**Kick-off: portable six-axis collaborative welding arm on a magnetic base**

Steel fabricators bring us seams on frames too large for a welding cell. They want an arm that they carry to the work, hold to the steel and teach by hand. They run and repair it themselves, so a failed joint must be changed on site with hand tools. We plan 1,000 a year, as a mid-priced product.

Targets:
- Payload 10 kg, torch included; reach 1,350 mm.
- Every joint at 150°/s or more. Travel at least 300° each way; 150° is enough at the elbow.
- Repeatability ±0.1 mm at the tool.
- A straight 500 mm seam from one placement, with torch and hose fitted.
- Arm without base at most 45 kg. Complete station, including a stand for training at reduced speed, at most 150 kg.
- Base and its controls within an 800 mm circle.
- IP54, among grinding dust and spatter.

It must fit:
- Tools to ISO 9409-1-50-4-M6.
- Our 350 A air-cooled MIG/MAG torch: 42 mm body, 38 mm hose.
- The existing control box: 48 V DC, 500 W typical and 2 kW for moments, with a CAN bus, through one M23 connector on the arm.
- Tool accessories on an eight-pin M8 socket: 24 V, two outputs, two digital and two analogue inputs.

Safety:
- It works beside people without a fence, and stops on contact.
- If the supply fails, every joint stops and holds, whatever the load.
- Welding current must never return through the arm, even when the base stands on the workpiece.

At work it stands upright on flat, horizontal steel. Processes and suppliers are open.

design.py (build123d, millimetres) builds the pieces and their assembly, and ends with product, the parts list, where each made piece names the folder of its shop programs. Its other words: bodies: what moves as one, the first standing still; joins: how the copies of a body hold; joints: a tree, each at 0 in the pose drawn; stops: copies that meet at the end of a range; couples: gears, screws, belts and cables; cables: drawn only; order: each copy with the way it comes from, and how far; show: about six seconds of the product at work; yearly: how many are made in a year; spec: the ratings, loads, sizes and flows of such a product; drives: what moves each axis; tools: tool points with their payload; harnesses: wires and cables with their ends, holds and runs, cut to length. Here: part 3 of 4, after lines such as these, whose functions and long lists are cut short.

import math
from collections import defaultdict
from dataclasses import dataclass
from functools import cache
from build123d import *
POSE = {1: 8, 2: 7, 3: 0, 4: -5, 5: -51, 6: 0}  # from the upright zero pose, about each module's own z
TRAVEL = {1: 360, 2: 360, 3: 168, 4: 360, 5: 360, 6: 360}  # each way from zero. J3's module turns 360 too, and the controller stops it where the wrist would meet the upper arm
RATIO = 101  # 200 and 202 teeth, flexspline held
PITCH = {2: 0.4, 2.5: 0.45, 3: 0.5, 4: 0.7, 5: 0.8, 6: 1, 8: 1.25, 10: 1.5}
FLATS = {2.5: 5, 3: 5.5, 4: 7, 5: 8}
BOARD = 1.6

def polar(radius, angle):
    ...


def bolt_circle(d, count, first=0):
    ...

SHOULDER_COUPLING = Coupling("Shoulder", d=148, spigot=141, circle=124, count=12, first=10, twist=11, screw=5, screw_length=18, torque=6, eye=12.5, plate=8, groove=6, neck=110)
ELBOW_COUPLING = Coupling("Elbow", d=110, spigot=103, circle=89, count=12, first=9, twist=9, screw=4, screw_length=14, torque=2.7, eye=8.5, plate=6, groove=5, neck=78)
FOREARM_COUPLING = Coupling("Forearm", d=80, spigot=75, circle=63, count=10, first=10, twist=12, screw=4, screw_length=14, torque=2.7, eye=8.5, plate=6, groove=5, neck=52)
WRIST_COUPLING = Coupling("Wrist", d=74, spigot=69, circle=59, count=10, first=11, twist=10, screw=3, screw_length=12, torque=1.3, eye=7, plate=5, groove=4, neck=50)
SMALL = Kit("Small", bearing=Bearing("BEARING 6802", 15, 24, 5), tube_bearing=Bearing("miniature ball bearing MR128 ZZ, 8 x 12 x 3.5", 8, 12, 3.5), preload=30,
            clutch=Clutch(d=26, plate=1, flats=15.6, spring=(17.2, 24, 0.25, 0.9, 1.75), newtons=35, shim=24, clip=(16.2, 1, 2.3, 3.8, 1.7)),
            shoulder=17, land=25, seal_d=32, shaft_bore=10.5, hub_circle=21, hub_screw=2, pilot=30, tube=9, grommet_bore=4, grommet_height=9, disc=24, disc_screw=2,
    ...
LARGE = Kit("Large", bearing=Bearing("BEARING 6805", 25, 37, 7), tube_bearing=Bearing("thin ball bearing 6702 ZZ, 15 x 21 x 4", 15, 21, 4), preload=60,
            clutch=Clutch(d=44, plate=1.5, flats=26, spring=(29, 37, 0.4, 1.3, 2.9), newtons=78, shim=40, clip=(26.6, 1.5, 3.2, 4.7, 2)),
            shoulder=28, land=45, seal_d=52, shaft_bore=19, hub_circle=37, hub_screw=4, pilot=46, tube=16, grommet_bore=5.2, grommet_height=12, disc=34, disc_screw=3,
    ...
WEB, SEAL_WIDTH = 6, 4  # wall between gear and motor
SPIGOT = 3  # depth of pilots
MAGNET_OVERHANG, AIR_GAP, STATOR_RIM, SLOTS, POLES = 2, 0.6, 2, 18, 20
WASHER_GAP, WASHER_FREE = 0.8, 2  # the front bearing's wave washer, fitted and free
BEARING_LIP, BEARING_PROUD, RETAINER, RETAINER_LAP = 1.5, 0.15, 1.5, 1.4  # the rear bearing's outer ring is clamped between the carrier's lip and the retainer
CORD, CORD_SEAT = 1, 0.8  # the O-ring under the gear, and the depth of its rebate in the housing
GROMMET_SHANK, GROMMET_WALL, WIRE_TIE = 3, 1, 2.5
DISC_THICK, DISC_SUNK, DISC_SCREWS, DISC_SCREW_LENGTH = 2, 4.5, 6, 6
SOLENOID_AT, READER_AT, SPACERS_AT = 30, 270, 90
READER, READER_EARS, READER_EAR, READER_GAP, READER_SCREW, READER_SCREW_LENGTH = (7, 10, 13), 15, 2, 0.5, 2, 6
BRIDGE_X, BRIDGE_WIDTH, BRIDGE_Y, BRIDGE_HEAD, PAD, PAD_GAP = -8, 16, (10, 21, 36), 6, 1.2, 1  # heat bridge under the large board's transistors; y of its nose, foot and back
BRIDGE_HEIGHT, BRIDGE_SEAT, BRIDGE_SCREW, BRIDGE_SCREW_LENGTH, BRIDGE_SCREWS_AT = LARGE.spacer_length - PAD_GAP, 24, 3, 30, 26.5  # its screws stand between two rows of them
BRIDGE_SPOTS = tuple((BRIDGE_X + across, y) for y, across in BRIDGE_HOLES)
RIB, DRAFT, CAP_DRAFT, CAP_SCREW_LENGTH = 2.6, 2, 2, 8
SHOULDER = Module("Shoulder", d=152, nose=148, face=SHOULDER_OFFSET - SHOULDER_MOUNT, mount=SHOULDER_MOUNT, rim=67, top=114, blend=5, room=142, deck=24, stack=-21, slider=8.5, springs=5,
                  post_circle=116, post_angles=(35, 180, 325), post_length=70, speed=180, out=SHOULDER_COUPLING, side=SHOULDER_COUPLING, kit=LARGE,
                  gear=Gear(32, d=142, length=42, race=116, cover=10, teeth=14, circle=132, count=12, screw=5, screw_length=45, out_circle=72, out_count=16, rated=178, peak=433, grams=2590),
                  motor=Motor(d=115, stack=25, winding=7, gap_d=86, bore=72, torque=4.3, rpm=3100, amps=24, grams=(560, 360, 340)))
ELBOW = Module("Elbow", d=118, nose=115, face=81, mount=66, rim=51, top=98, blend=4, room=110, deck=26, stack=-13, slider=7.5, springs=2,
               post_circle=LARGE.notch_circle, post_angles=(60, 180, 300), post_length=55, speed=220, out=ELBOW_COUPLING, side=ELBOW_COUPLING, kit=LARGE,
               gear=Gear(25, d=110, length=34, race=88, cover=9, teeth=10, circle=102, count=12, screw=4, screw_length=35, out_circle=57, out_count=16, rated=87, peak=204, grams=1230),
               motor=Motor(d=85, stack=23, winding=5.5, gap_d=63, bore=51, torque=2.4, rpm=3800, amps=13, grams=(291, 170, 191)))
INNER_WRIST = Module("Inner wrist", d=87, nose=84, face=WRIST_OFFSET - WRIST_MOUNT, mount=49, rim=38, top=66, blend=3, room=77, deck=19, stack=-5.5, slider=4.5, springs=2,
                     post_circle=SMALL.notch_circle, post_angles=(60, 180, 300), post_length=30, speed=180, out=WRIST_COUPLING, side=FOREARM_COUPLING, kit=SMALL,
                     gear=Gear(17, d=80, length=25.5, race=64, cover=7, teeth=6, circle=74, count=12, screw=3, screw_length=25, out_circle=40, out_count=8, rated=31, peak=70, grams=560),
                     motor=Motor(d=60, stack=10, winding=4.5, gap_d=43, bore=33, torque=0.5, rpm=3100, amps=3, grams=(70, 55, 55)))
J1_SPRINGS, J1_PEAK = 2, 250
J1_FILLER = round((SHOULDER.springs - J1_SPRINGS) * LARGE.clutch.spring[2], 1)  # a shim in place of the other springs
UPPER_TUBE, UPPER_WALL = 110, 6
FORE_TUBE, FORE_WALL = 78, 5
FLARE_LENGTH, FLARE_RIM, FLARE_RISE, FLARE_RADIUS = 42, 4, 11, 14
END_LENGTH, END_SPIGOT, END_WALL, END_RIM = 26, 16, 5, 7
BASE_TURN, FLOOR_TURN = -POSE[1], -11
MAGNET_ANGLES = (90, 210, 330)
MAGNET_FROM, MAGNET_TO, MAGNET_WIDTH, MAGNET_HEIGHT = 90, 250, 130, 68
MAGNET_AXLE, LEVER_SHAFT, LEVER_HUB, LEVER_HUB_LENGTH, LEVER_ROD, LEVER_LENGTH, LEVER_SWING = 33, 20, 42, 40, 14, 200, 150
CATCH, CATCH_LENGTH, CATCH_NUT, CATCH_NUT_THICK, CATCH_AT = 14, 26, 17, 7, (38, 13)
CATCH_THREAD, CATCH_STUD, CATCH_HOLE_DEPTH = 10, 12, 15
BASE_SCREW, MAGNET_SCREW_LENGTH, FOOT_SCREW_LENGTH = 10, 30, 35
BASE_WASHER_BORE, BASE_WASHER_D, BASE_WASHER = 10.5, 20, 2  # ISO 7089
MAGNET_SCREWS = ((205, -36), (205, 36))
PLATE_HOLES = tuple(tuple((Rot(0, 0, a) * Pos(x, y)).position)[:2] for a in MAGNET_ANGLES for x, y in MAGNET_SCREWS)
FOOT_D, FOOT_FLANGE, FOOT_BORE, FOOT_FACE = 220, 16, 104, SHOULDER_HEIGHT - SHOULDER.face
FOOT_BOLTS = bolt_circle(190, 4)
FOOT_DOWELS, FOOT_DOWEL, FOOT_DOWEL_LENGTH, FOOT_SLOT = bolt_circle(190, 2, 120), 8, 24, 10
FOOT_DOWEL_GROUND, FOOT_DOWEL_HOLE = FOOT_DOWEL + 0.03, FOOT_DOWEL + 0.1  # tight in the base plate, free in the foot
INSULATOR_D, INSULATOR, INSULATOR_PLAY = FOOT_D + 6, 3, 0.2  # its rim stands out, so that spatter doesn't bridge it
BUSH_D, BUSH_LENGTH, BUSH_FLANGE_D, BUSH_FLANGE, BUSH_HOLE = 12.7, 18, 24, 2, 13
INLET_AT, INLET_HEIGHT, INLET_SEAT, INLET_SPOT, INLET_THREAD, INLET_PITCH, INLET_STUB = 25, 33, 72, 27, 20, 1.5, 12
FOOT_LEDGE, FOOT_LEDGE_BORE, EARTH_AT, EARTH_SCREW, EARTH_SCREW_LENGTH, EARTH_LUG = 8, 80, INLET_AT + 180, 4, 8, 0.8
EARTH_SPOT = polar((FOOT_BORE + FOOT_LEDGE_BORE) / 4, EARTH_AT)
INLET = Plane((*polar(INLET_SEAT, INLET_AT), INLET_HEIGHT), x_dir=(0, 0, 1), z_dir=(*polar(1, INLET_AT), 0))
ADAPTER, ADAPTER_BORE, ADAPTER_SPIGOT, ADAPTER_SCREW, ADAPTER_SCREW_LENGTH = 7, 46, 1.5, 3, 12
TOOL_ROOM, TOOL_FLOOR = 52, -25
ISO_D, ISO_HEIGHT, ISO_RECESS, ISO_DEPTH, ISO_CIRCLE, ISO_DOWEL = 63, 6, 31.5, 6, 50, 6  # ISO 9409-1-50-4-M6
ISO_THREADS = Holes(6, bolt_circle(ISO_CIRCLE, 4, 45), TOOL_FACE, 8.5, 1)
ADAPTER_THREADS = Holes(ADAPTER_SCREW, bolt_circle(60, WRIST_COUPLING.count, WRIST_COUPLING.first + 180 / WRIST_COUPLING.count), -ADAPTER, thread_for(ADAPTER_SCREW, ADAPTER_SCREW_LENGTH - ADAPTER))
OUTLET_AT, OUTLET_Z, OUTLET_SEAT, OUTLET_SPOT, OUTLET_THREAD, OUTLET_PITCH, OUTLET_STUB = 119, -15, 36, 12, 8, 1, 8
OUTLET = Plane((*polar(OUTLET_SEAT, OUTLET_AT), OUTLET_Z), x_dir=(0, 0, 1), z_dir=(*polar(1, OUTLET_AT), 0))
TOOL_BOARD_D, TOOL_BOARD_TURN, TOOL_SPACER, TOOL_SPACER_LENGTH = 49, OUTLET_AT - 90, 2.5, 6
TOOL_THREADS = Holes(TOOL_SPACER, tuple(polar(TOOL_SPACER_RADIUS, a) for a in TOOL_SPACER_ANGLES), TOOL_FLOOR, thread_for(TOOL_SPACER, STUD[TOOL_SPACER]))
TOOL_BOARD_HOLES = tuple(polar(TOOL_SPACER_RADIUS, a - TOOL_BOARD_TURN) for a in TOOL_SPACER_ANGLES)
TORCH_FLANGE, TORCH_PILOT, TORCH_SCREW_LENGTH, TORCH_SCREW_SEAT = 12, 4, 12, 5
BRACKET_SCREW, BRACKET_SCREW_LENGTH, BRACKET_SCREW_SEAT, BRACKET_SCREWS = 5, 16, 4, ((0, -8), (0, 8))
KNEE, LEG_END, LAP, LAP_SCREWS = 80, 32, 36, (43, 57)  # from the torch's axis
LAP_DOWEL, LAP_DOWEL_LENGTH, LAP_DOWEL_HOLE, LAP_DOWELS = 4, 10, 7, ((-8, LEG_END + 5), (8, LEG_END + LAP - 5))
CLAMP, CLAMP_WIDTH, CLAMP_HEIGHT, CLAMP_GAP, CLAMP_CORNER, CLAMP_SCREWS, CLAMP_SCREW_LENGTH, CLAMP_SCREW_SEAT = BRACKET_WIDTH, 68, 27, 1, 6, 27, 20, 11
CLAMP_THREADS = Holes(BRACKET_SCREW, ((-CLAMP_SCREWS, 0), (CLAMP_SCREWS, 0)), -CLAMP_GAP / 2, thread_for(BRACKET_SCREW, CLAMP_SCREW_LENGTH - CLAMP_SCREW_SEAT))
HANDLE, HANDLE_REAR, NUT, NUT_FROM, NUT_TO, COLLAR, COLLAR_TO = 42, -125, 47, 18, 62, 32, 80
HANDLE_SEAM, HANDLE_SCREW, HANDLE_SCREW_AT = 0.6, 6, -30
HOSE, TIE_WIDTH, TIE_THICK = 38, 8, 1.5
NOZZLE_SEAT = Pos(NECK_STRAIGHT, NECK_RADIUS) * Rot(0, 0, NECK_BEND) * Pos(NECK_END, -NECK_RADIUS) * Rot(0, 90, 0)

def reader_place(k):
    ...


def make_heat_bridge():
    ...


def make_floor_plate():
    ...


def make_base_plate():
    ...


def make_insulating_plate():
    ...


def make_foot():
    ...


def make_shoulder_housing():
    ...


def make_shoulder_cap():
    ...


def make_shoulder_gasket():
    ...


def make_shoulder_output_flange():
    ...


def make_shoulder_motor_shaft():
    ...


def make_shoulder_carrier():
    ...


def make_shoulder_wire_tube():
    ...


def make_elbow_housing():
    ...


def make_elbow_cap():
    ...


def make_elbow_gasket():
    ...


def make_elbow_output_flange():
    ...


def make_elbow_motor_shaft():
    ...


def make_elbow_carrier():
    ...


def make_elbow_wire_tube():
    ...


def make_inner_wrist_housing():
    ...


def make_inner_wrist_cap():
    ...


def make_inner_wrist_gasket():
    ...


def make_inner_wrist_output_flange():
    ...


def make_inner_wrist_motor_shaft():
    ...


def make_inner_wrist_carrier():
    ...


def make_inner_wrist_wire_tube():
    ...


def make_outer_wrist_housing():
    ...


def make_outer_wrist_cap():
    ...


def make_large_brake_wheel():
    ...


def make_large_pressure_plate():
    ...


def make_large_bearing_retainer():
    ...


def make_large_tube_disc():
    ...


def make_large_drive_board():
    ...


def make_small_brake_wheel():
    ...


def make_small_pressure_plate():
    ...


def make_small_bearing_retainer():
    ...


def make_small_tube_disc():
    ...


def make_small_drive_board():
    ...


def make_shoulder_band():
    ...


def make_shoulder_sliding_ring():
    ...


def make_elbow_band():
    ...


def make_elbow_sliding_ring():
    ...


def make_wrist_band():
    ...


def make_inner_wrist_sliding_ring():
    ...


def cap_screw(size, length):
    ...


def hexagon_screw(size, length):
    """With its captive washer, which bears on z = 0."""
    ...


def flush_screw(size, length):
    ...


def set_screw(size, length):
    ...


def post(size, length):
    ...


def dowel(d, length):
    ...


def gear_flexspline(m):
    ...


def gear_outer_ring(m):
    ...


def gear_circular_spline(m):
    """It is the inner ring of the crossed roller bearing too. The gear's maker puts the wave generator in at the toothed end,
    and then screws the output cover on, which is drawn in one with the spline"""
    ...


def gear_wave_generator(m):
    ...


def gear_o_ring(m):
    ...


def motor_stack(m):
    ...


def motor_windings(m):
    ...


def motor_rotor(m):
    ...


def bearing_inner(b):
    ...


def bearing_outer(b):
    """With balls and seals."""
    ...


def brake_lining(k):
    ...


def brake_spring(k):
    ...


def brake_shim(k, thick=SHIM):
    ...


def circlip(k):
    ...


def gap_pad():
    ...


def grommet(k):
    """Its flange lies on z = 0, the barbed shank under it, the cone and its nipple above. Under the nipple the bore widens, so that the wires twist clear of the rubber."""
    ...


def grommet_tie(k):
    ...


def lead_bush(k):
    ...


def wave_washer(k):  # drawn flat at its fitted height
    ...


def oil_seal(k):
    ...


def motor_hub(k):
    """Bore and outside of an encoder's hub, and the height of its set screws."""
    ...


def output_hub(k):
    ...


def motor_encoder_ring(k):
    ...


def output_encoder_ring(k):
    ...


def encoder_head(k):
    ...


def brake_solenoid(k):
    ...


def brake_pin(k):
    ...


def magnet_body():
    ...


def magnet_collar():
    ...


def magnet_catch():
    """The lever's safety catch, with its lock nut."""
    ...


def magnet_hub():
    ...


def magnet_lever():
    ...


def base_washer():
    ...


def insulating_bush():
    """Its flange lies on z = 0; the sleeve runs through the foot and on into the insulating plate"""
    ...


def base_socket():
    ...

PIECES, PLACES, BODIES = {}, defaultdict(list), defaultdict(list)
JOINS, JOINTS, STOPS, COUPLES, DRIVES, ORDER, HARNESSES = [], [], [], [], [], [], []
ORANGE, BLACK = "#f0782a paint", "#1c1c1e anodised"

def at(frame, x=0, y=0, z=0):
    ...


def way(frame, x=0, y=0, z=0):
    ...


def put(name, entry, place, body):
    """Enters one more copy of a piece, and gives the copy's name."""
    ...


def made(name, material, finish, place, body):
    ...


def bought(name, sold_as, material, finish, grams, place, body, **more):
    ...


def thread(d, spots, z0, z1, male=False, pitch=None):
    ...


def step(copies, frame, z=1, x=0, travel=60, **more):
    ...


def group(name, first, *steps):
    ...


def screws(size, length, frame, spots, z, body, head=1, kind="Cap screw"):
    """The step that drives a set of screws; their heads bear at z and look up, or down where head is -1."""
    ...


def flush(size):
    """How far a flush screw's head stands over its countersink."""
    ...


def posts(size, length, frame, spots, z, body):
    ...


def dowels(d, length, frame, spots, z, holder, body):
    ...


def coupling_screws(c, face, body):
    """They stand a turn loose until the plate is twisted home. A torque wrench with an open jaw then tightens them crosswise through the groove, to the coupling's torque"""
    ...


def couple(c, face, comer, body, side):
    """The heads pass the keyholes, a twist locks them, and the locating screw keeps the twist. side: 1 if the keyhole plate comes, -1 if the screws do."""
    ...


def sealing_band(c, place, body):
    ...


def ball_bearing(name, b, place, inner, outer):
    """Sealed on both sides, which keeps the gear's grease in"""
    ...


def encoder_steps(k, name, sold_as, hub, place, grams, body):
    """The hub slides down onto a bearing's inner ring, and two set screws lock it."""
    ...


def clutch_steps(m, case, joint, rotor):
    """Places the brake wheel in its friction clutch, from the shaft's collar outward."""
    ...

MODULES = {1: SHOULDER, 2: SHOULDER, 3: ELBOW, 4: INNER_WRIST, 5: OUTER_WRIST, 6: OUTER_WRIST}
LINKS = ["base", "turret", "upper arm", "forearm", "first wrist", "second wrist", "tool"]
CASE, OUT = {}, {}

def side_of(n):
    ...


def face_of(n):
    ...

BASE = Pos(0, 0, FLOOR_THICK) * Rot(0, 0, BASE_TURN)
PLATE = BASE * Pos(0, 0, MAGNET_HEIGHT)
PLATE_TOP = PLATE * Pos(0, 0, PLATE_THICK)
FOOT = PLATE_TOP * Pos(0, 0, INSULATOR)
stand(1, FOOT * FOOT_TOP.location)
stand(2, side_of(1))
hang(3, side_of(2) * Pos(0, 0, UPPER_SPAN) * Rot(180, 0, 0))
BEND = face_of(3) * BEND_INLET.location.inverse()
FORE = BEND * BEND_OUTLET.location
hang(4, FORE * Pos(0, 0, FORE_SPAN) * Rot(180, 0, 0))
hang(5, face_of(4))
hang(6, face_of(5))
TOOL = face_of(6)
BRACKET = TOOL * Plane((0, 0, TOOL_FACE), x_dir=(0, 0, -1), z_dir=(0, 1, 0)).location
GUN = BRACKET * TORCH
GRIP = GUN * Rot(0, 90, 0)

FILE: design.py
def build_module(n):
    """Places the pieces of joint n, with their joins, their drive and their order on the bench."""
    m, case, out, joint = MODULES[n], CASE[n], OUT[n], f"J{n}"
    k, g, t, c = m.kit, m.gear, m.motor, m.out
    fixed, turning = (LINKS[n], LINKS[n - 1]) if n < 3 else (LINKS[n - 1], LINKS[n])  # J1 and J2 stand on their output flanges
    rotor, brake = f"{joint} rotor", f"{joint} brake"
    gear = f"strain wave reducer, hat unit {g.size} with crossed roller bearing and wave generator fitted, 100 to 1, {g.rated} N m"
    motor = f"frameless torque motor {t.d} x {t.stack}, bore {t.bore}, {t.torque} N m, wound for 48 V and {t.rpm} rpm" + ", with thermistor" * (k is LARGE)
    encoder = f"dual magnetic encoder, rings {k.ring} on hubs and reader, absolute 19 bit, 3.3 V"
    solenoid = f"tubular pull solenoid {k.solenoid} x {k.solenoid_length} in a closed, magnetically shielding can, with return spring and locking pin, 12 V 2 W"

    shell = made(f"{m.name} housing", "aluminium A356", ORANGE, case, fixed)
    lid = made(f"{m.name} cap", "PC-ABS", "black plastic", case, fixed)
    foam = made(f"{m.name} gasket", "foam", "black rubber", case * m.rim_plane.location, fixed)  # closed-cell EPDM, self-adhesive
    output = made(f"{m.name} output flange", "aluminium 6061-T6", BLACK, out, turning)
    spindle = made(f"{m.name} motor shaft", "steel C45", "steel", case, rotor)
    deck = made(f"{m.name} carrier", "aluminium 6061-T6", "aluminium", case, fixed)
    pipe = made(f"{m.name} wire tube", "stainless steel 304", "steel", out * Pos(0, 0, m.tube_start), turning)
    disc = made(f"{k.name} tube disc", "aluminium 6061-T6", "aluminium", out * Pos(0, 0, m.disc), turning)
    retainer = made(f"{k.name} bearing retainer", "stainless steel 304", "steel", case * Pos(0, 0, m.retainer), fixed)
    board = made(f"{k.name} drive board", "FR4", "green", case * Pos(0, 0, m.board), fixed)
    slider = made(f"{m.name} sliding ring", "acetal (POM)", "black plastic", out * Pos(0, 0, m.mouth) * Rot(180, 0, 0), turning)
    rubber = sealing_band(c, face_of(n) * Pos(0, 0, c.lip), turning)

    flexspline = bought(f"{m.name} flexspline", gear, "alloy steel", "bright steel", round(g.d ** 2 / 160), case, fixed)
    race = bought(f"{m.name} crossed roller ring", gear, "bearing steel", "grey steel", round(0.41 * g.grams), case, fixed)
    spline = bought(f"{m.name} circular spline", gear, "bearing steel", "bright steel", round(0.44 * g.grams), out, turning, threads=thread(g.screw, m.out_spots, m.back, m.back + 1.9 * g.screw))
    generator = bought(f"{m.name} wave generator", gear, "bearing steel", "bright steel", round(0.09 * g.grams), case, rotor)
    o_ring = put(f"{m.name} O-ring", {"bought": f"ORING {g.o_ring}x{CORD}"}, case * Pos(0, 0, m.seat + CORD_SEAT / 2), fixed)
    stack = bought(f"{m.name} stator stack", motor, "laminated silicon steel", "steel", t.grams[0], case, fixed)
    windings = bought(f"{m.name} stator windings", motor, "copper, potted", "copper", t.grams[1], case, fixed)
    magnets = bought(f"{m.name} rotor", motor, "steel ring with neodymium magnets", "nickel", t.grams[2], case, rotor)
    seal = bought(f"{k.name} oil seal", f"rotary shaft seal {k.land} x {k.seal_d} x {SEAL_WIDTH}, nbr", "rubber NBR", "black rubber", k.land / 10, case * Pos(0, 0, m.web), fixed)
    front = ball_bearing(f"{k.name} bearing", k.bearing, case * Pos(0, 0, m.front_bearing), rotor, turning)
    rear = ball_bearing(f"{k.name} bearing", k.bearing, case * Pos(0, 0, m.rear_bearing), rotor, fixed)
    steady = ball_bearing(f"{k.name} tube bearing", k.tube_bearing, case * Pos(0, 0, m.tube_bearing), turning, rotor)
    washer = bought(f"{k.name} wave washer", f"wave washer for a {k.bearing.d} mm bearing seat, {WASHER_FREE} high when free, {k.preload} N", "spring steel", "steel", round(k.bearing.d ** 2 / 1800, 2),
                    case * Pos(0, 0, m.front_bearing), turning, flexible=True)
    seats = ((case * Pos(0, 0, m.board + BOARD), fixed), (out * Pos(0, 0, m.disc - DISC_THICK) * Rot(180, 0, 0), turning))
    grommets = [bought(f"{k.name} grommet", f"rubber grommet with nipple for a {k.tube_end} mm hole, bore {k.grommet_bore}", "rubber EPDM", "black rubber", round(k.tube_end ** 2 / 220, 1), *seat) for seat in seats]
    ties = [bought(f"{k.name} grommet tie", f"cable tie {WIRE_TIE} x 100, nylon", "PA6", "white plastic", 0.2, seat * Pos(0, 0, k.grommet_height - WIRE_TIE) * Rot(0, 0, 225), body, flexible=True) for seat, body in seats]
    top = case * Pos(0, 0, m.carrier)
    liner = bought(f"{k.name} lead bush", f"flanged plain bush {k.lead_hole - 2} x {k.lead_hole} x {k.carrier + SPIGOT + 1}, flange {k.lead_hole + 2 * k.lead_flange}, plastic", "PA6", "dark grey plastic",
                   k.lead_hole / 16, top * Pos(*m.lead_spot), fixed)
    fast = encoder_steps(k, f"{k.name} motor encoder ring", encoder, motor_hub(k), case * Pos(0, 0, m.retainer), round(k.ring ** 2 / 50), rotor)
    slow = encoder_steps(k, f"{k.name} output encoder ring", encoder, output_hub(k), case * Pos(0, 0, m.shaft_end), round(k.ring ** 2 * k.hub_top / 780), turning)
    reader = bought(f"{k.name} encoder head", encoder, "potted plastic", "black plastic", 3, top * reader_place(k), fixed)
    socket = top * Pos(*polar(k.pin_radius, SOLENOID_AT))
    coil = bought(f"{k.name} brake solenoid", solenoid, "steel", "nickel", round(k.solenoid ** 2 * k.solenoid_length / 180), socket, fixed, threads=thread(k.solenoid_thread, [(0, 0)], 0, -k.carrier - SPIGOT, True))
    pin = bought(f"{k.name} brake pin", solenoid, "hardened steel", "steel", k.pin ** 2 / 5, socket, brake)

    JOINS.extend([[stack, shell, "glue"], [magnets, spindle, "glue"], [liner, deck, "glue"], [foam, shell, "glue"], [pipe, disc, "press"], [seal, shell, "press"],
                  [front[0], spindle, "press"], [rear[0], spindle, "press"], [grommets[0], board, "press"], [grommets[1], disc, "press"], *([tie, nipple, "tie"] for tie, nipple in zip(ties, grommets))])
    axis = {"at": at(case, z=m.cam), "axis": way(case, z=1)}
    JOINTS.extend([{"name": joint, "type": "hinge", "on": LINKS[n - 1], "moves": LINKS[n], **axis, "range": [-TRAVEL[n] - POSE[n], TRAVEL[n] - POSE[n]]},
                   {"name": rotor, "type": "hinge", "on": fixed, "moves": rotor, **axis},
                   {"name": brake, "type": "slide", "on": fixed, "moves": brake, "at": at(socket), "axis": way(case, z=-1), "range": [0, k.stroke], "holds_by": [coil, pin]}])
    STOPS.extend({"joint": brake, "at": end, "between": [pin, coil]} for end in (0, k.stroke))  # current holds the pin back, as drawn; without it the unit's spring drops it between the spokes
    COUPLES.append({"follows": rotor, "drive": joint, "ratio": -RATIO if n < 3 else RATIO, "between": [generator, flexspline if n < 3 else spline], "unit": True})
    DRIVES.append({"joint": joint, "by": [stack, magnets], "rated": g.rated, "peak": J1_PEAK if n == 1 else g.peak, "speed": m.speed, "brake": True})

    cooling = []
    if k is LARGE:  # the transistors' heat, 15 W at 24 A and 16 kHz, goes through pad and bridge into the carrier and the housing
        bridge = made("Heat bridge", "aluminium 6061-T6", "aluminium", top * Plane.YZ.offset(BRIDGE_X).location, fixed)
        filler = bought("Gap pad", f"thermal gap pad {BRIDGE_WIDTH} x {BRIDGE_Y[2] - BRIDGE_Y[0]} x {PAD}, 3 W/m K, insulating, self-adhesive", "rubber", "grey rubber", 1.4,
                        top * Pos(BRIDGE_X, sum(BRIDGE_Y[::2]) / 2, k.spacer_length - PAD), fixed)
        JOINS.append([filler, bridge, "glue"])
        cooling = [step(bridge, case), screws(BRIDGE_SCREW, BRIDGE_SCREW_LENGTH, top, BRIDGE_SPOTS, BRIDGE_SEAT, fixed), step(filler, case)]
    end_shield = group(f"{joint} carrier", deck, step([coil, pin], case),  # screwed into the bare carrier, where its leads swing free
                       step(rear, case), step(retainer, case), screws(k.retainer_screw, 2 * k.retainer_screw + 2, case, k.retainer_spots, m.retainer + RETAINER, fixed))
    armature = group(f"{joint} shaft", spindle, step(magnets, case, -1, travel=100), *clutch_steps(m, case, joint, rotor),
                     step(end_shield, case), *fast)  # the press bears on the inner ring, through the retainer
    nose = group(f"{joint} flange", output, step(washer, case))  # grease keeps the washer in its pocket
    conduit = group(f"{joint} tube", disc, step(pipe, case))
    spacers = bolt_circle(k.spacer_circle, 3, SPACERS_AT)
    stands = posts(k.spacer, k.spacer_length, top, spacers, 0, fixed)
    unit = group(f"{joint} module", shell,
                 step(seal, case, -1, travel=80), step([stack, windings], case, travel=130), step(armature, case, travel=190),
                 screws(k.carrier_screw, k.carrier_screw_length, case, m.deck_threads.spots, m.carrier, fixed), step(liner, case),
                 step(o_ring, case, -1), step([flexspline, race, spline, generator], case, -1), screws(g.screw, g.screw_length, case, m.gear_threads.spots, m.seat - g.grip, fixed, -1),
                 screws(k.hub_screw, m.cam_screw_length, case, m.cam_threads.spots, m.cam, rotor, -1),
                 step(front, case, -1), step(nose, case, -1), screws(g.screw, 4 * g.screw, out, m.out_spots, m.out_heads, turning, -1),
                 step(conduit, case, -1, travel=m.tube_length + 20),
                 screws(k.disc_screw, DISC_SCREW_LENGTH, out, m.disc_threads.spots, m.disc - DISC_THICK - flush(k.disc_screw), turning, -1, "Flush screw"), step(grommets[1], case, -1),
                 step(steady, case), *slow, step(reader, case), screws(READER_SCREW, READER_SCREW_LENGTH, top * reader_place(k), bolt_circle(READER_EARS, 2, 90), READER_EAR, fixed),
                 stands, posts(k.post, m.post_length, top, m.post_spots, 0, fixed), *cooling,
                 step(board, case), screws(k.spacer, 6, case, spacers, m.board + BOARD, fixed), step(grommets[0], case),
                 {"put": ties, "in_place": "tied"},  # they close both nipples on the wires, with the joint at the middle of its travel
                 step(foam, case, travel=90), step(slider, case, -1), coupling_screws(m.side, side_of(n), fixed))
    return {"unit": unit, "band": rubber, "spacer": stands["put"][-1], "cap": lid, "board": board, "grommets": grommets, "windings": windings, "coil": coil, "reader": reader, "body": fixed}


# ---------------------------------------------------------------- magnetic base and foot
# The magnets are switched with J1 parked as drawn, where all three levers clear the shoulder.
floor = made("Floor plate", "mild steel S235", "blackened steel", Rot(0, 0, FLOOR_TURN), "base")
ORDER.append({"put": [floor]})
for number, angle in enumerate(MAGNET_ANGLES, 1):
    frame, lever, sold = BASE * Rot(0, 0, angle), f"magnet lever {number}", "switchable permanent lifting magnet 600 kg with self-locking lever"
    axle = frame * Plane.YZ.offset(MAGNET_TO).location * Pos(0, MAGNET_AXLE)
    catch_seat = {"male": False, "d": CATCH_THREAD, "pitch": PITCH[CATCH_THREAD], "from": [MAGNET_TO, *CATCH_AT], "to": [MAGNET_TO - CATCH_HOLE_DEPTH, *CATCH_AT]}
    block = bought("Magnet", sold, "steel with neodymium magnets", "#f2b01e paint", 9500, frame, "base",
                   threads=[*thread(BASE_SCREW, MAGNET_SCREWS, MAGNET_HEIGHT, MAGNET_HEIGHT - 2 * BASE_SCREW), catch_seat])
    collar = bought("Magnet collar", sold, "steel", "grey steel", 35, axle, "base")
    catch = bought("Magnet catch", sold, "steel", "zinc steel", 35, axle * Pos(0, -MAGNET_AXLE) * Pos(*CATCH_AT), "base", threads=thread(CATCH_THREAD, [(0, 0)], 0, -CATCH_STUD, True))
    hub = bought("Magnet hub", sold, "steel", "#e4e2c0 paint", 480, axle, lever)
    rod = bought("Magnet lever", sold, "steel", "chrome", 260, axle * Pos(0, 0, 0.7 * LEVER_HUB_LENGTH) * Rot(0, -90, 0), lever)
    JOINS.append([block, floor, "magnet"])
    JOINTS.append({"name": lever, "type": "hinge", "on": "base", "moves": lever, "at": at(axle), "axis": way(axle, z=-1), "range": [0, LEVER_SWING], "holds_by": [block, hub]})
    ORDER.append(step([block, collar, catch, hub, rod], BASE))
plate = made("Base plate", "mild steel S235", "#a9b0ab paint", PLATE, "base")
foot = made("Foot", "aluminium 6061-T6", BLACK, FOOT, "base")

inlet = bought("Base socket", "power inlet socket 48 V DC 28 A, circular M23, 6 pins, front mount M20x1.5, with O-ring and potted leads", "brass", "nickel", 60, FOOT * INLET.location, "base",
               threads=thread(INLET_THREAD, [(0, 0)], 0, -INLET_STUB, True, INLET_PITCH))
earth = screws(EARTH_SCREW, EARTH_SCREW_LENGTH, FOOT, [EARTH_SPOT], FOOT_LEDGE + EARTH_LUG, "base")

# Magnets and base plate are at the potential of the work. Plate, bushes and dowels of laminate part the earthed foot from them, so that no welding current returns through the arm.
# The foot's screws take 30 N m: 15 kN each, 66 MPa on a bush's flange, and 850 N m of friction against the 330 that J1's brake can give.
insulator = made("Insulating plate", "phenolic laminate", "black plastic", PLATE_TOP, "base")
foot_pins = [bought("Insulating dowel", f"insulating dowel pin {FOOT_DOWEL} x {FOOT_DOWEL_LENGTH}, ground oversize to {FOOT_DOWEL_GROUND:.2f}", "glass epoxy laminate G10", "#b9bf8e plastic", 2.2,
                    PLATE_TOP * Pos(x, y, (INSULATOR - FOOT_DOWEL_LENGTH) / 2), "base") for x, y in FOOT_DOWELS]
bushes = [bought("Insulating bush", f"insulating flanged bush {BASE_WASHER_BORE} x {BUSH_D} x {BUSH_LENGTH + BUSH_FLANGE}, flange {BUSH_FLANGE_D}", "glass epoxy laminate G10", "black plastic", 2.7,
                 FOOT * Pos(x, y, FOOT_FLANGE), "base") for x, y in FOOT_BOLTS]
JOINS.extend([pin, plate, "press"] for pin in foot_pins)


def base_screws(length, frame, spots, z):
    washers = [put(f"Washer M{BASE_SCREW}", {"bought": f"ISO7089 M{BASE_SCREW}", "finish": "blackened steel"}, frame * Pos(x, y, z), "base") for x, y in spots]
    return step(washers, frame), screws(BASE_SCREW, length, frame, spots, z + BASE_WASHER, "base")


ORDER += [step(plate, BASE), *base_screws(MAGNET_SCREW_LENGTH, PLATE_TOP, PLATE_HOLES, 0), step(foot_pins, BASE), step(insulator, BASE),
          step(foot, BASE), step(bushes, BASE), *base_screws(FOOT_SCREW_LENGTH, FOOT, FOOT_BOLTS, FOOT_FLANGE + BUSH_FLANGE), step(inlet, FOOT * INLET.location), earth,
          coupling_screws(SHOULDER_COUPLING, face_of(1), "base")]

# ---------------------------------------------------------------- modules, links and tool end, each built aside
UNITS = {n: build_module(n) for n in MODULES}


def build_link(body, low, high, low_name, high_name, tube_name, start):
    """A tube welded between its two end pieces. Their faces, pilots, keyholes and locating threads are cut afterwards, so that the two joint axes come out parallel."""
    pieces = [made(name, "aluminium 6061-T6", ORANGE, place, body) for name, place in ((low_name, low), (tube_name, low * Pos(0, 0, start)), (high_name, high))]
    JOINS.extend([pieces[1], end, "weld"] for end in pieces[::2])  # MIG on a rotator, right through the bored wall onto the spigot that backs the root; dressed flush
    return group(f"{body} link", pieces[0], step(pieces[1], low), step(pieces[2], low)), pieces


upper_link, upper_pieces = build_link("upper arm", side_of(2), side_of(3), "Upper arm flare", "Upper arm end", "Upper arm tube", FLARE_LENGTH)
fore_link, fore_pieces = build_link("forearm", FORE, side_of(4), "Forearm end", "Forearm end", "Forearm tube", END_LENGTH)
bend = group("elbow bend", made("Elbow bend", "aluminium A356", ORANGE, BEND, "forearm"), coupling_screws(ELBOW_COUPLING, face_of(3), "forearm"), coupling_screws(FOREARM_COUPLING, FORE, "forearm"))

TOOL_BOARD = TOOL * Pos(0, 0, TOOL_FLOOR + TOOL_SPACER_LENGTH) * Rot(0, 0, TOOL_BOARD_TURN)
tool_end = made("Tool end", "aluminium 6061-T6", BLACK, TOOL, "tool")
tool_board = made("Tool board", "FR4", "green", TOOL_BOARD, "tool")
outlet = bought("Tool socket", "circular connector M8 A, 8 pins, panel, front mount, with dust cap, 30 V, 1.5 A", "brass", "nickel", 9, TOOL * OUTLET.location, "tool",
                threads=thread(OUTLET_THREAD, [(0, 0)], 0, -OUTLET_STUB, True, OUTLET_PITCH))
tool_unit = group("tool end", tool_end, posts(TOOL_SPACER, TOOL_SPACER_LENGTH, TOOL, TOOL_THREADS.spots, TOOL_FLOOR, "tool"), step(tool_board, TOOL),
                  screws(TOOL_SPACER, 5, TOOL_BOARD, TOOL_BOARD_HOLES, BOARD, "tool"), step(outlet, TOOL * OUTLET.location),
                  step(made("Adapter ring", "aluminium 6061-T6", BLACK, TOOL, "tool"), TOOL),
                  screws(ADAPTER_SCREW, ADAPTER_SCREW_LENGTH, TOOL, ADAPTER_THREADS.spots, flush(ADAPTER_SCREW), "tool", kind="Flush screw"), coupling_screws(WRIST_COUPLING, TOOL, "tool"))

# ---------------------------------------------------------------- the arm, from the foot up
couple(SHOULDER_COUPLING, face_of(1), UNITS[1]["unit"], "base", 1)
couple(SHOULDER_COUPLING, face_of(2), UNITS[2]["unit"], "turret", 1)
couple(SHOULDER_COUPLING, side_of(2), upper_link, "upper arm", 1)
couple(ELBOW_COUPLING, side_of(3), UNITS[3]["unit"], "upper arm", -1)
couple(ELBOW_COUPLING, face_of(3), bend, "forearm", -1)
couple(FOREARM_COUPLING, FORE, fore_link, "forearm", 1)
couple(FOREARM_COUPLING, side_of(4), UNITS[4]["unit"], "forearm", -1)
couple(WRIST_COUPLING, face_of(4), UNITS[5]["unit"], "first wrist", -1)
couple(WRIST_COUPLING, face_of(5), UNITS[6]["unit"], "second wrist", -1)
couple(WRIST_COUPLING, TOOL, tool_unit, "tool", -1)
for coupling, frame, link in ((SHOULDER_COUPLING, side_of(2), "upper arm"), (ELBOW_COUPLING, side_of(3), "upper arm"), (FOREARM_COUPLING, FORE, "forearm"), (FOREARM_COUPLING, side_of(4), "forearm")):
    ORDER.append({"put": [sealing_band(coupling, frame * Pos(0, 0, coupling.lip), link)], "in_place": "opened"})  # stretched over the spanner gap
for n, m in MODULES.items():
    ORDER.append({"put": [UNITS[n]["band"]], "in_place": "opened"})  # stretched over the spanner gap; its ridge pushes the sliding ring onto the housing
    ORDER += [step(UNITS[n]["cap"], CASE[n], travel=70), screws(m.kit.post, CAP_SCREW_LENGTH, CASE[n], m.post_spots, m.well + m.kit.cap_wall, UNITS[n]["body"])]

# ---------------------------------------------------------------- torch
MOUNT, ACROSS = BRACKET * Rot(0, 90, 0), GRIP * Plane.XZ.location
torch_flange = made("Torch flange", "aluminium 6061-T6", "aluminium", MOUNT, "tool")
holder = group("torch mount", torch_flange, dowels(ISO_DOWEL, 12, MOUNT, [(0, ISO_CIRCLE / 2)], 1 - ISO_DEPTH, torch_flange, "tool"),
               step(made("Torch bracket", "aluminium 6061-T6", "aluminium", BRACKET, "tool"), MOUNT), screws(BRACKET_SCREW, BRACKET_SCREW_LENGTH, MOUNT, BRACKET_SCREWS, BRACKET_SCREW_SEAT, "tool", -1))
saddle, clamp_cap = (made(name, "aluminium 6061-T6", "aluminium", GRIP, "tool") for name in ("Clamp saddle", "Clamp cap"))
sold = "robot MIG/MAG torch 350 A, air cooled, with hose package"
torch = [bought("Torch handle", sold, "glass-filled nylon on a brass core", "black plastic", 620, GRIP, "tool"), bought("Torch neck", sold, "stainless steel on copper", "steel", 260, GUN, "tool"),
         bought("Torch nozzle", sold, "copper", "nickel", 130, GUN * NOZZLE_SEAT, "tool"), bought("Torch contact tip", sold, "copper", "copper", 15, GUN * NOZZLE_SEAT, "tool"),
         bought("Torch handle screw", sold, "steel", "zinc steel", 0.5, GUN * Pos(HANDLE_SCREW_AT, HANDLE / 2 - 2.5) * Rot(-90, 0, 0), "tool")]
JOINS.append([torch[0], clamp_cap, "clamp"])
ORDER += [step(holder, MOUNT), screws(ISO_THREADS.size, TORCH_SCREW_LENGTH, MOUNT, ISO_THREADS.spots, TORCH_SCREW_SEAT, "tool"),
          step(group("saddle", saddle, dowels(LAP_DOWEL, LAP_DOWEL_LENGTH, GUN, LAP_DOWELS, -LAP_DOWEL_LENGTH / 2, saddle, "tool")), GUN, -1), screws(BRACKET_SCREW, 12, GUN, [(0, y) for y in LAP_SCREWS], BRACKET_SCREW_SEAT, "tool"),
          step(torch, ACROSS), step(clamp_cap, ACROSS), screws(BRACKET_SCREW, CLAMP_SCREW_LENGTH, ACROSS, CLAMP_THREADS.spots, CLAMP_SCREW_SEAT, "tool")]

FORE_TIE, UPPER_TIE = FORE * Pos(0, 0, 100) * Rot(0, 0, -130), side_of(2) * Pos(0, 0, 112) * Rot(0, 0, 165)
for name, frame, link, carrier_tube in (("Forearm hose tie", FORE_TIE, "forearm", fore_pieces[1]), ("Upper arm hose tie", UPPER_TIE, "upper arm", upper_pieces[1])):
    tie = bought(name, "cable tie 8 x 500, nylon", "PA6", "white plastic", 6, frame, link, flexible=True)
    JOINS.append([tie, carrier_tube, "tie"])
    ORDER.append({"put": [tie], "in_place": "tied"})

# The torch's own hose package (wire, gas, welding current) follows the arm down and goes on to the power source; the insulated handle keeps that current out of the arm.
# It comes with the torch and is only drawn; while it is tied on, the program must keep the joints within its slack
FORE_HOSE, UPPER_HOSE = (FORE_TUBE + HOSE) / 2, (UPPER_TUBE + HOSE) / 2
HOSE_WAY = [["tool", at(GUN, HANDLE_REAR), way(GUN, -1)],
            ["forearm", at(FORE, -75, -24, 370), way(FORE, 0.2, 0.1, -1)],
            ["forearm", at(FORE_TIE, FORE_HOSE), way(FORE, z=-1)],
            ["forearm", at(FORE, 25, -72, -50), way(FORE, 0.25, 0, -1)],
            ["upper arm", at(side_of(2), -115, 25, 390), way(side_of(2), 0.3, -0.2, -1)],
            ["upper arm", at(UPPER_TIE, UPPER_HOSE), way(UPPER_TIE, z=-1)],
            ["base", [170, 10, 215], [0.6, 0.4, -0.7]],
            ["base", [400, 230, HOSE / 2], [0.6, 0.8, 0]],
            ["base", [380, 560, HOSE / 2], [-0.7, 0.7, 0]]]

# ---------------------------------------------------------------- wiring
# Through the joints run loose, fine-stranded torsion wires with a slippery PTFE skin. Ties hold them at both ends of the wire tube, so all the twist lies on that straight stretch and none reaches a terminal.
# A full turn gives 1750 degrees a metre at J1 and J2, 2540 at J4 and 3170 at J5 and J6; their power wires bear 1910, 2990 and 3440, and the bus wires 3950.
TORSION = "flex PTFE"
SPANS = [("1 mm2", 10.5, TORSION), ("1 mm2", 8, TORSION), ("AWG16", 5.5, "silicone"), ("1 mm2", 3.5, TORSION),  # size and amps of the power wires, and the kind of wire
         ("AWG22", 2.5, TORSION), ("AWG24", 1.5, TORSION), ("AWG24", 0.5, TORSION)]
LENGTHS = {  # free lengths of each harness, from end or hold to the next
    "Power lead": [(65,)],
    "Bus lead": [(70,)],
    "Power": [(105, 209, 60), (38, 80, 209, 60), (612, 135), (60, 178, 588, 71, 25), (40, 144, 50, 30), (40, 116, 50, 20), (60, 116, 40)],
    "Bus": [(110, 209, 35), (55, 90, 209, 35), (624, 150), (35, 178, 588, 75, 42), (28, 144, 50, 39), (28, 115, 50, 39), (60, 115, 28)],
    "Motor": [(90,), (90,), (90,), (75,), (80,), (80,)],
    "Thermistor": [(110,)] * 3,
    "Brake": [(86,)] * 3 + [(60,)] * 3,
    "Encoder": [(91,)] * 3 + [(60,)] * 3,
    "Tool I/O": [(16,)],
    "Earth": [(120,)]}
TIE_DROP = {1: (15, 8), 4: (9, 5), 5: (4, 7), 6: (4, 7)}  # so far under these boards ties on a spacer keep any pull off the power terminal and the bus plug
POWER_LOOP = {LARGE: ((2, 3, 17), (6, 12, 14), (-2, 16, 7), (-10, 7, 5)), SMALL: ((1, 2, 13), (5, 7, 11), (2, 10, 5), (-3, 7, 4))}  # from the grommet round to the terminal, over the board


def harness(kind, n, after, stations, wires, **run):
    """stations: an end, then points that lead the wires and holds that keep them, then the other end."""
    lengths, holds = iter(LENGTHS[kind][n - 1]), {}
    via = ["a", next(lengths)]
    for station in stations[1:-1]:
        if isinstance(station, dict):
            holds[f"hold {len(holds) + 1}"] = station
            via += [f"hold {len(holds)}", next(lengths)]
        else:
            via.append(station)
    HARNESSES.append({"name": f"{kind} {n}", "after": after, "ends": {"a": stations[0], "b": stations[-1]}, "holds": holds, "runs": [{"via": [*via, "b"], **run}], "wires": wires})


def chain_end(n, power, refs):
    """The large terminals take ferrules. The small ones have a wire guard, and take 0.2 to 1.5 mm2 bare."""
    if power:
        return {"board": UNITS[n]["board"], "ref": refs[0], "out": way(CASE[n], 1)} | ({"by": "screw"} if MODULES[n].kit is SMALL else {})
    return {"board": UNITS[n]["board"], "ref": refs[1], "fitted_in_place": True}


def by_side_face(n, power):
    """From the board's flat edge down past the carrier, and out through the slot."""
    m = MODULES[n]
    lane, y = (m.wire_way + m.room / 2) / 2, m.kit.slot * (-0.15 if power else 0.2)
    beside = Vector(*polar(m.kit.spacer_circle / 2, SPACERS_AT + 240)) + Vector(*polar(FLATS[m.kit.spacer] / 2 + (3 if power else 1.8), 15 if power else 75))
    past_board, mouth = [at(CASE[n], lane, y, m.board - 2)], [at(CASE[n], m.mount - 3, y / 2, 1)] * (n in (2, 3))  # at the other slots a grommet or a tape leads the wires
    if n in TIE_DROP:
        tie = {"tie": UNITS[n]["spacer"], "at": at(CASE[n], beside.X, beside.Y, m.board - TIE_DROP[n][not power]), "along": way(CASE[n], z=-1)}
        past_board = [at(CASE[n], m.kit.board_flat + 4, beside.Y / 2, m.board), tie]
    return [chain_end(n, power, ("J1", "J3")), *past_board, at(CASE[n], lane, y, m.deck + 2), *mouth]


def by_tube(n, power):
    """From the board into its tied grommet, down the wire tube, and out through the tied grommet of the output flange."""
    m, k = MODULES[n], MODULES[n].kit
    spot, neck = polar(0.8, 135) if power else polar(k.grommet_bore / 2 - 0.9, 315), k.grommet_height - WIRE_TIE / 2
    grips = [{"tie": nipple, "at": at(CASE[n], *spot, z), "along": way(CASE[n], z=-1)} for nipple, z in zip(UNITS[n]["grommets"], (m.board + BOARD + neck, m.disc - DISC_THICK - neck))]
    loop = [at(CASE[n] * Pos(0, 0, m.board + BOARD), *point) for point in POWER_LOOP[k][::-1] * power]
    return [chain_end(n, power, ("J2", "J4")), *loop, *grips]


def socket_lead(power):
    frame = FOOT * INLET.location
    return {"on": inlet, "by": "lead", "at": at(frame, -3 if power else 4, 0, -INLET_STUB), "out": way(frame, z=-1), "row": way(frame, y=1), "pitch": 5.5}


def foot_plug(power, side, mate):
    """One half of the plug pair that parts J1's wires from the socket's leads; side is 1 toward the socket. The power pair bears 30 A without end and 60 A for moments."""
    frame = FOOT * Rot(0, 0, INLET_AT)
    return {"on": insulator, "by": "XT60" if power else "JST SM 2", "at": at(frame, 0, 8 if power else 22, 5), "out": way(frame, side), "row": way(frame, y=1), "mates": mate, "fitted_in_place": True}


def in_upper_arm(power):
    x, y = polar(ELBOW_COUPLING.neck / 2 - END_RIM - (3.2 if power else 1.5), 170 if power else 195)
    return {"by": "tape", "on": upper_pieces[2], "at": at(side_of(3), x, y, 16), "along": way(side_of(3), z=-1)}


def in_forearm(power):
    x, y = polar(FOREARM_COUPLING.neck / 2 - END_RIM - (2 if power else 1.2), 180 if power else 200)
    return {"by": "tape", "on": fore_pieces[2], "at": at(side_of(4), x, y, 8), "along": way(side_of(4), z=-1), "after": fore_link}


def service_loop(k, frame, angle, hand):
    """Round a spacer: long enough to plug in before the board is screwed down."""
    return [at(frame * Rot(0, 0, angle), k.spacer_circle / 2 + x, hand * y, z) for x, y, z in ((4, -5, 2.5), (4.5, 4, 3), (-3, 6.5, 5))]


def backward(stations):
    return [station | {"along": [-v for v in station["along"]]} if "along" in station else station for station in stations[::-1]]


def later(stations, after):
    """The rest of a span is connected as the next coupling closes."""
    return [station | {"after": after} if isinstance(station, dict) else station for station in stations]


for kind, power in (("Power", True), ("Bus", False)):
    on, bench = ({n: unit["unit"] for n, unit in UNITS.items()}, {n: unit["grommets"][0] for n, unit in UNITS.items()})  # each module gets its through wires on the bench
    spans = [(bench[1], [foot_plug(power, -1, f"{kind} lead 1.b"), *backward(by_tube(1, power))]),
             (bench[2], later(by_side_face(1, power), on[2]) + backward(by_tube(2, power))),
             (upper_link, [*by_side_face(2, power), at(side_of(2), z=30), at(side_of(3), -25, 0, 70), in_upper_arm(power), *later(backward(by_side_face(3, power)), on[3])]),
             (bench[3], [*by_tube(3, power), at(BEND, 18, 0, 8), at(FORE), in_forearm(power), *later(backward(by_side_face(4, power)), on[4])]),
             *[(bench[n], by_tube(n, power) + later(backward(by_side_face(n + 1, power)), on[n + 1])) for n in (4, 5)],
             (bench[6], [{"board": tool_board, "ref": "J1" if power else "J2", "fitted_in_place": True}, *backward(by_tube(6, power))])]
    for n, ((after, stations), (size, amps, skin)) in enumerate(zip(spans, SPANS), 1):
        plus = {4: "+48V>FEED", 5: "FUSED>FEED", 6: "FUSED>FEED", 7: "+48V>FUSED"}.get(n, "+48V")  # a wrist board has a fuse at each terminal
        pair = [(plus, f"{size} red", amps), ("GND", f"{size} black", amps)] if power else [("CANH", "AWG26 white", 0.05), ("CANL", "AWG26 blue", 0.05)]
        wires, cover = [[net, f"a.{pin}", f"b.{pin}", f"{wire} {skin}", load] for pin, (net, wire, load) in enumerate(pair, 1)], {} if power else {"cover": "twisted"}
        harness(kind, n, after, stations, wires, **cover)
        if n == 1:
            harness(f"{kind} lead", n, inlet, [socket_lead(power), foot_plug(power, 1, f"{kind} 1.a")], wires, **cover)

# The coupling faces are left bare, so that the earth goes on from the foot through every link.
frame = FOOT * INLET.location
harness("Earth", 1, earth["put"][0], [{"on": inlet, "by": "lead", "at": at(frame, 1, 6.5, -INLET_STUB), "out": way(frame, z=-1)}, at(FOOT, *polar(25, INLET_AT - 90), FOOT_LEDGE + 4),
                                      {"on": earth["put"][0], "by": f"ring M{EARTH_SCREW}", "at": at(FOOT, *EARTH_SPOT, FOOT_LEDGE), "out": way(FOOT, *polar(1, INLET_AT - 30)), "row": way(FOOT, z=1)}],
        [["PE", "a.1", "b.1", "AWG16 green-yellow silicone"]])

PHASE_LOOP = {LARGE: ((45, 138, 7), (46, 123, 14), (41, 113, 14), (36, 119, 7), (35, 133, 6)),  # radius, angle, height over the carrier
              SMALL: ((27, 146, 5), (31, 130, 8), (29, 114, 12), (21, 108, 11), (18, 118, 5), (20, 133, 4))}
SENSOR_LOOP = ((32, 172, 4), (29, 200, 7), (29, 232, 9), (33, 228, 21))
PHASE_COLOURS = {"U": "yellow", "V": "green", "W": "blue"}
ENCODER_LINES = [("+3V3", "red"), ("GND", "black"), ("SCK", "yellow"), ("MISO", "green"), ("CS1", "white"), ("CS2", "grey")]
for n, m in MODULES.items():
    k, t, unit, case, top = m.kit, m.motor, UNITS[n], CASE[n], CASE[n] * Pos(0, 0, m.carrier)
    leads, coil, reader, board = case * Rot(0, 0, k.leads_at), top * Rot(0, 0, SOLENOID_AT) * Pos(k.pin_radius, 0), top * reader_place(k), unit["board"]
    outer = m.lead_radius + k.lead_hole / 6 + 1
    phases = {"on": unit["windings"], "by": "lead", "at": at(leads, outer, 0, m.stack_top + t.winding), "out": way(case, z=1), "row": way(leads, y=1), "pitch": 3 if k is LARGE else 1}
    if m.channelled:  # these leave the end winding's side
        phases |= {"at": at(leads, t.d / 2 - STATOR_RIM, 0, m.stack_top + t.winding / 2), "out": way(leads, 1)}
    loop = [at(top, *polar(radius, angle), z) for radius, angle, z in ((m.lead_radius + k.lead_hole / 4 - 2, k.leads_at + 2, -4), *PHASE_LOOP[k])]
    harness("Motor", n, unit["reader"], [phases, *loop, {"board": board, "ref": "J5", "fitted_in_place": True}],
            [[net, f"a.{pin}", f"b.{pin}", f"{k.phase_wire} {PHASE_COLOURS[net]} PTFE", t.amps / k.phases.count(net)] for pin, net in enumerate(k.phases, 1)])
    if k is LARGE:
        sensor = phases | {"at": at(leads, outer - 4, 2, m.stack_top + t.winding), "pitch": 1}
        harness("Thermistor", n, unit["reader"], [sensor, at(leads, m.lead_radius - 3, 3, m.carrier), *(at(top, *polar(radius, angle), z) for radius, angle, z in SENSOR_LOOP), {"board": board, "ref": "J9"}],
                [["WINDING", "a.1", "b.1", "AWG28 white PTFE", 0.001], ["GND", "a.2", "b.2", "AWG28 black PTFE", 0.001]], cover="twisted")
    harness("Brake", n, unit["reader"], [{"on": unit["coil"], "by": "lead", "at": at(coil, 0, k.solenoid / 2, 3), "out": way(coil, y=1), "row": way(case, z=1), "pitch": 1.2},
                                       *service_loop(k, top, SPACERS_AT, 1), {"board": board, "ref": "J6"}],
            [["+12V", "a.1", "b.1", "AWG28 red silicone", 0.17], ["BRAKE", "a.2", "b.2", "AWG28 black silicone", 0.17]])
    harness("Encoder", n, unit["reader"], [{"on": unit["reader"], "by": "lead", "at": at(reader, 0, -READER[1] / 2, 6), "out": way(reader, y=-1), "row": way(reader, -1), "pitch": 1},
                                         *service_loop(k, top, SPACERS_AT + 120, -1), {"board": board, "ref": "J7"}],
            [[net, f"a.{pin}", f"b.{pin}", f"AWG30 {colour} PTFE", 0.04] for pin, (net, colour) in enumerate(ENCODER_LINES, 1)])

TOOL_LINES = [("GND", 1, "white"), ("+24V", 2, "brown"), ("DO1", 3, "green"), ("DO2", 4, "yellow"), ("DI1", 5, "grey"), ("DI2", 7, "blue"), ("AI1", 8, "red"), ("AI2", 6, "pink")]  # pins of the M8 socket
frame = TOOL * OUTLET.location * Pos(0, 0, -OUTLET_STUB)
cups = {str(pin): at(frame, x, y) for pin, (x, y) in enumerate([*bolt_circle(4, 7), (0, 0)], 1)}
harness("Tool I/O", 1, outlet, [{"board": tool_board, "ref": "J3", "fitted_in_place": True}, {"on": outlet, "by": "lead", "at": at(frame), "out": way(frame, z=-1), "pins": cups}],
        [[net, f"a.{pin}", f"b.{cup}", f"AWG28 {colour} PTFE", 0.4 if pin < 3 else 0.2] for pin, (net, cup, colour) in enumerate(TOOL_LINES, 1)])


def copies(name, piece):
    return [place * piece for place in PLACES[name]]


if __name__ == "__main__":
    assembly = Compound(children=[
        *copies("Floor plate", make_floor_plate()),  # Floor plate
        *copies("Magnet", magnet_body()),  # Magnet
        *copies("Magnet collar", magnet_collar()),  # Magnet collar
        *copies("Magnet catch", magnet_catch()),  # Magnet catch
        *copies("Magnet hub", magnet_hub()),  # Magnet hub
        *copies("Magnet lever", magnet_lever()),  # Magnet lever
        *copies("Base plate", make_base_plate()),  # Base plate
        *copies("Foot", make_foot()),  # Foot
        *copies("Base socket", base_socket()),  # Base socket
        *copies("Cap screw M10x30", cap_screw(10, 30)),  # Cap screw M10x30
        *copies("Cap screw M10x35", cap_screw(10, 35)),  # Cap screw M10x35
        *copies("Washer M10", base_washer()),  # Washer M10
        *copies("Insulating plate", make_insulating_plate()),  # Insulating plate
        *copies("Insulating dowel", dowel(FOOT_DOWEL_GROUND, FOOT_DOWEL_LENGTH)),  # Insulating dowel
        *copies("Insulating bush", insulating_bush()),  # Insulating bush
        *copies("Shoulder housing", make_shoulder_housing()),  # Shoulder housing
        *copies("Shoulder cap", make_shoulder_cap()),  # Shoulder cap
        *copies("Shoulder gasket", make_shoulder_gasket()),  # Shoulder gasket
        *copies("Shoulder output flange", make_shoulder_output_flange()),  # Shoulder output flange
        *copies("Shoulder motor shaft", make_shoulder_motor_shaft()),  # Shoulder motor shaft
        *copies("Shoulder carrier", make_shoulder_carrier()),  # Shoulder carrier
        *copies("Shoulder wire tube", make_shoulder_wire_tube()),  # Shoulder wire tube
        *copies("Large tube disc", make_large_tube_disc()),  # Large tube disc
        *copies("Large brake wheel", make_large_brake_wheel()),  # Large brake wheel
        *copies("Large brake lining", brake_lining(LARGE)),  # Large brake lining
        *copies("Large pressure plate", make_large_pressure_plate()),  # Large pressure plate
        *copies("Large brake spring", brake_spring(LARGE)),  # Large brake spring
        *copies("Large brake filler", brake_shim(LARGE, J1_FILLER)),  # Large brake filler
        *copies("Large brake shim", brake_shim(LARGE)),  # Large brake shim
        *copies("Large circlip", circlip(LARGE)),  # Large circlip
        *copies("Large drive board", make_large_drive_board()),  # Large drive board
        *copies("Heat bridge", make_heat_bridge()),  # Heat bridge
        *copies("Cap screw M3x30", cap_screw(3, 30)),  # Cap screw M3x30
        *copies("Gap pad", gap_pad()),  # Gap pad
        *copies("Shoulder sliding ring", make_shoulder_sliding_ring()),  # Shoulder sliding ring
        *copies("Shoulder band", make_shoulder_band()),  # Shoulder band
        *copies("Shoulder flexspline", gear_flexspline(SHOULDER)),  # Shoulder flexspline
        *copies("Shoulder crossed roller ring", gear_outer_ring(SHOULDER)),  # Shoulder crossed roller ring
        *copies("Shoulder circular spline", gear_circular_spline(SHOULDER)),  # Shoulder circular spline
        *copies("Shoulder wave generator", gear_wave_generator(SHOULDER)),  # Shoulder wave generator
        *copies("Shoulder O-ring", gear_o_ring(SHOULDER)),  # Shoulder O-ring
        *copies("Shoulder stator stack", motor_stack(SHOULDER)),  # Shoulder stator stack
        *copies("Shoulder stator windings", motor_windings(SHOULDER)),  # Shoulder stator windings
        *copies("Shoulder rotor", motor_rotor(SHOULDER)),  # Shoulder rotor
        *copies("Large oil seal", oil_seal(LARGE)),  # Large oil seal
        *copies("Large bearing inner ring", bearing_inner(LARGE.bearing)),  # Large bearing inner ring
        *copies("Large bearing outer ring", bearing_outer(LARGE.bearing)),  # Large bearing outer ring
        *copies("Large bearing retainer", make_large_bearing_retainer()),  # Large bearing retainer
        *copies("Large tube bearing inner ring", bearing_inner(LARGE.tube_bearing)),  # Large tube bearing inner ring
        *copies("Large tube bearing outer ring", bearing_outer(LARGE.tube_bearing)),  # Large tube bearing outer ring
        *copies("Large grommet", grommet(LARGE)),  # Large grommet
        *copies("Large grommet tie", grommet_tie(LARGE)),  # Large grommet tie
        *copies("Large wave washer", wave_washer(LARGE)),  # Large wave washer
        *copies("Large lead bush", lead_bush(LARGE)),  # Large lead bush
        *copies("Large motor encoder ring", motor_encoder_ring(LARGE)),  # Large motor encoder ring
        *copies("Large output encoder ring", output_encoder_ring(LARGE)),  # Large output encoder ring
        *copies("Large encoder head", encoder_head(LARGE)),  # Large encoder head
        *copies("Large brake solenoid", brake_solenoid(LARGE)),  # Large brake solenoid
        *copies("Large brake pin", brake_pin(LARGE)),  # Large brake pin
        *copies("Cap screw M4x8", cap_screw(4, 8)),  # Cap screw M4x8
        *copies("Post M3x40", post(3, 40)),  # Post M3x40
        *copies("Cap screw M4x16", cap_screw(4, 16)),  # Cap screw M4x16
        *copies("Cap screw M4x20", cap_screw(4, 20)),  # Cap screw M4x20
        *copies("Cap screw M5x45", cap_screw(5, 45)),  # Cap screw M5x45
        *copies("Cap screw M5x20", cap_screw(5, 20)),  # Cap screw M5x20
        *copies("Cap screw M3x6", cap_screw(3, 6)),  # Cap screw M3x6
        *copies("Flush screw M3x6", flush_screw(3, 6)),  # Flush screw M3x6
        *copies("Set screw M3x4", set_screw(3, 4)),  # Set screw M3x4
        *copies("Cap screw M2x6", cap_screw(2, 6)),  # Cap screw M2x6
        *copies("Post M4x70", post(4, 70)),  # Post M4x70
        *copies("Hexagon screw M5x18", hexagon_screw(5, 18)),  # Hexagon screw M5x18
        *copies("Elbow housing", make_elbow_housing()),  # Elbow housing
        *copies("Elbow cap", make_elbow_cap()),  # Elbow cap
        *copies("Elbow gasket", make_elbow_gasket()),  # Elbow gasket
        *copies("Elbow output flange", make_elbow_output_flange()),  # Elbow output flange
        *copies("Elbow motor shaft", make_elbow_motor_shaft()),  # Elbow motor shaft
        *copies("Elbow carrier", make_elbow_carrier()),  # Elbow carrier
        *copies("Elbow wire tube", make_elbow_wire_tube()),  # Elbow wire tube
        *copies("Elbow sliding ring", make_elbow_sliding_ring()),  # Elbow sliding ring
        *copies("Elbow band", make_elbow_band()),  # Elbow band
        *copies("Elbow flexspline", gear_flexspline(ELBOW)),  # Elbow flexspline
        *copies("Elbow crossed roller ring", gear_outer_ring(ELBOW)),  # Elbow crossed roller ring
        *copies("Elbow circular spline", gear_circular_spline(ELBOW)),  # Elbow circular spline
        *copies("Elbow wave generator", gear_wave_generator(ELBOW)),  # Elbow wave generator
        *copies("Elbow O-ring", gear_o_ring(ELBOW)),  # Elbow O-ring
        *copies("Elbow stator stack", motor_stack(ELBOW)),  # Elbow stator stack
        *copies("Elbow stator windings", motor_windings(ELBOW)),  # Elbow stator windings
        *copies("Elbow rotor", motor_rotor(ELBOW)),  # Elbow rotor

        *copies("Cap screw M4x35", cap_screw(4, 35)),  # Cap screw M4x35
        *copies("Post M4x55", post(4, 55)),  # Post M4x55
        *copies("Hexagon screw M4x14", hexagon_screw(4, 14)),  # Hexagon screw M4x14
        *copies("Inner wrist housing", make_inner_wrist_housing()),  # Inner wrist housing
        *copies("Inner wrist cap", make_inner_wrist_cap()),  # Inner wrist cap
        *copies("Inner wrist gasket", make_inner_wrist_gasket()),  # Inner wrist gasket
        *copies("Inner wrist output flange", make_inner_wrist_output_flange()),  # Inner wrist output flange
        *copies("Inner wrist motor shaft", make_inner_wrist_motor_shaft()),  # Inner wrist motor shaft
        *copies("Inner wrist carrier", make_inner_wrist_carrier()),  # Inner wrist carrier
        *copies("Inner wrist wire tube", make_inner_wrist_wire_tube()),  # Inner wrist wire tube
        *copies("Small tube disc", make_small_tube_disc()),  # Small tube disc
        *copies("Small brake wheel", make_small_brake_wheel()),  # Small brake wheel
        *copies("Small brake lining", brake_lining(SMALL)),  # Small brake lining
        *copies("Small pressure plate", make_small_pressure_plate()),  # Small pressure plate
        *copies("Small brake spring", brake_spring(SMALL)),  # Small brake spring
        *copies("Small brake shim", brake_shim(SMALL)),  # Small brake shim
        *copies("Small circlip", circlip(SMALL)),  # Small circlip
        *copies("Small drive board", make_small_drive_board()),  # Small drive board
        *copies("Inner wrist sliding ring", make_inner_wrist_sliding_ring()),  # Inner wrist sliding ring
        *copies("Wrist band", make_wrist_band()),  # Wrist band
        *copies("Inner wrist flexspline", gear_flexspline(INNER_WRIST)),  # Inner wrist flexspline
        *copies("Inner wrist crossed roller ring", gear_outer_ring(INNER_WRIST)),  # Inner wrist crossed roller ring
        *copies("Inner wrist circular spline", gear_circular_spline(INNER_WRIST)),  # Inner wrist circular spline
        *copies("Inner wrist wave generator", gear_wave_generator(INNER_WRIST)),  # Inner wrist wave generator
        *copies("Inner wrist O-ring", gear_o_ring(INNER_WRIST)),  # Inner wrist O-ring
        *copies("Inner wrist stator stack", motor_stack(INNER_WRIST)),  # Inner wrist stator stack
        *copies("Inner wrist stator windings", motor_windings(INNER_WRIST)),  # Inner wrist stator windings
        *copies("Inner wrist rotor", motor_rotor(INNER_WRIST)),  # Inner wrist rotor
        *copies("Small oil seal", oil_seal(SMALL)),  # Small oil seal
        *copies("Small bearing inner ring", bearing_inner(SMALL.bearing)),  # Small bearing inner ring
        *copies("Small bearing outer ring", bearing_outer(SMALL.bearing)),  # Small bearing outer ring
        *copies("Small bearing retainer", make_small_bearing_retainer()),  # Small bearing retainer
        *copies("Small tube bearing inner ring", bearing_inner(SMALL.tube_bearing)),  # Small tube bearing inner ring
        *copies("Small tube bearing outer ring", bearing_outer(SMALL.tube_bearing)),  # Small tube bearing outer ring
        *copies("Small grommet", grommet(SMALL)),  # Small grommet
        *copies("Small grommet tie", grommet_tie(SMALL)),  # Small grommet tie
        *copies("Small wave washer", wave_washer(SMALL)),  # Small wave washer
        *copies("Small lead bush", lead_bush(SMALL)),  # Small lead bush
        *copies("Small motor encoder ring", motor_encoder_ring(SMALL)),  # Small motor encoder ring
        *copies("Small output encoder ring", output_encoder_ring(SMALL)),  # Small output encoder ring
        *copies("Small encoder head", encoder_head(SMALL)),  # Small encoder head
        *copies("Small brake solenoid", brake_solenoid(SMALL)),  # Small brake solenoid
        *copies("Small brake pin", brake_pin(SMALL)),  # Small brake pin
        *copies("Post M2.5x20", post(2.5, 20)),  # Post M2.5x20
        *copies("Cap screw M3x12", cap_screw(3, 12)),  # Cap screw M3x12
        *copies("Cap screw M2x10", cap_screw(2, 10)),  # Cap screw M2x10
        *copies("Flush screw M2x6", flush_screw(2, 6)),  # Flush screw M2x6
        *copies("Set screw M2x3", set_screw(2, 3)),  # Set screw M2x3
        *copies("Cap screw M3x25", cap_screw(3, 25)),  # Cap screw M3x25
        *copies("Post M3x30", post(3, 30)),  # Post M3x30
        *copies("Cap screw M2.5x6", cap_screw(2.5, 6)),  # Cap screw M2.5x6
        *copies("Outer wrist housing", make_outer_wrist_housing()),  # Outer wrist housing
        *copies("Outer wrist cap", make_outer_wrist_cap()),  # Outer wrist cap
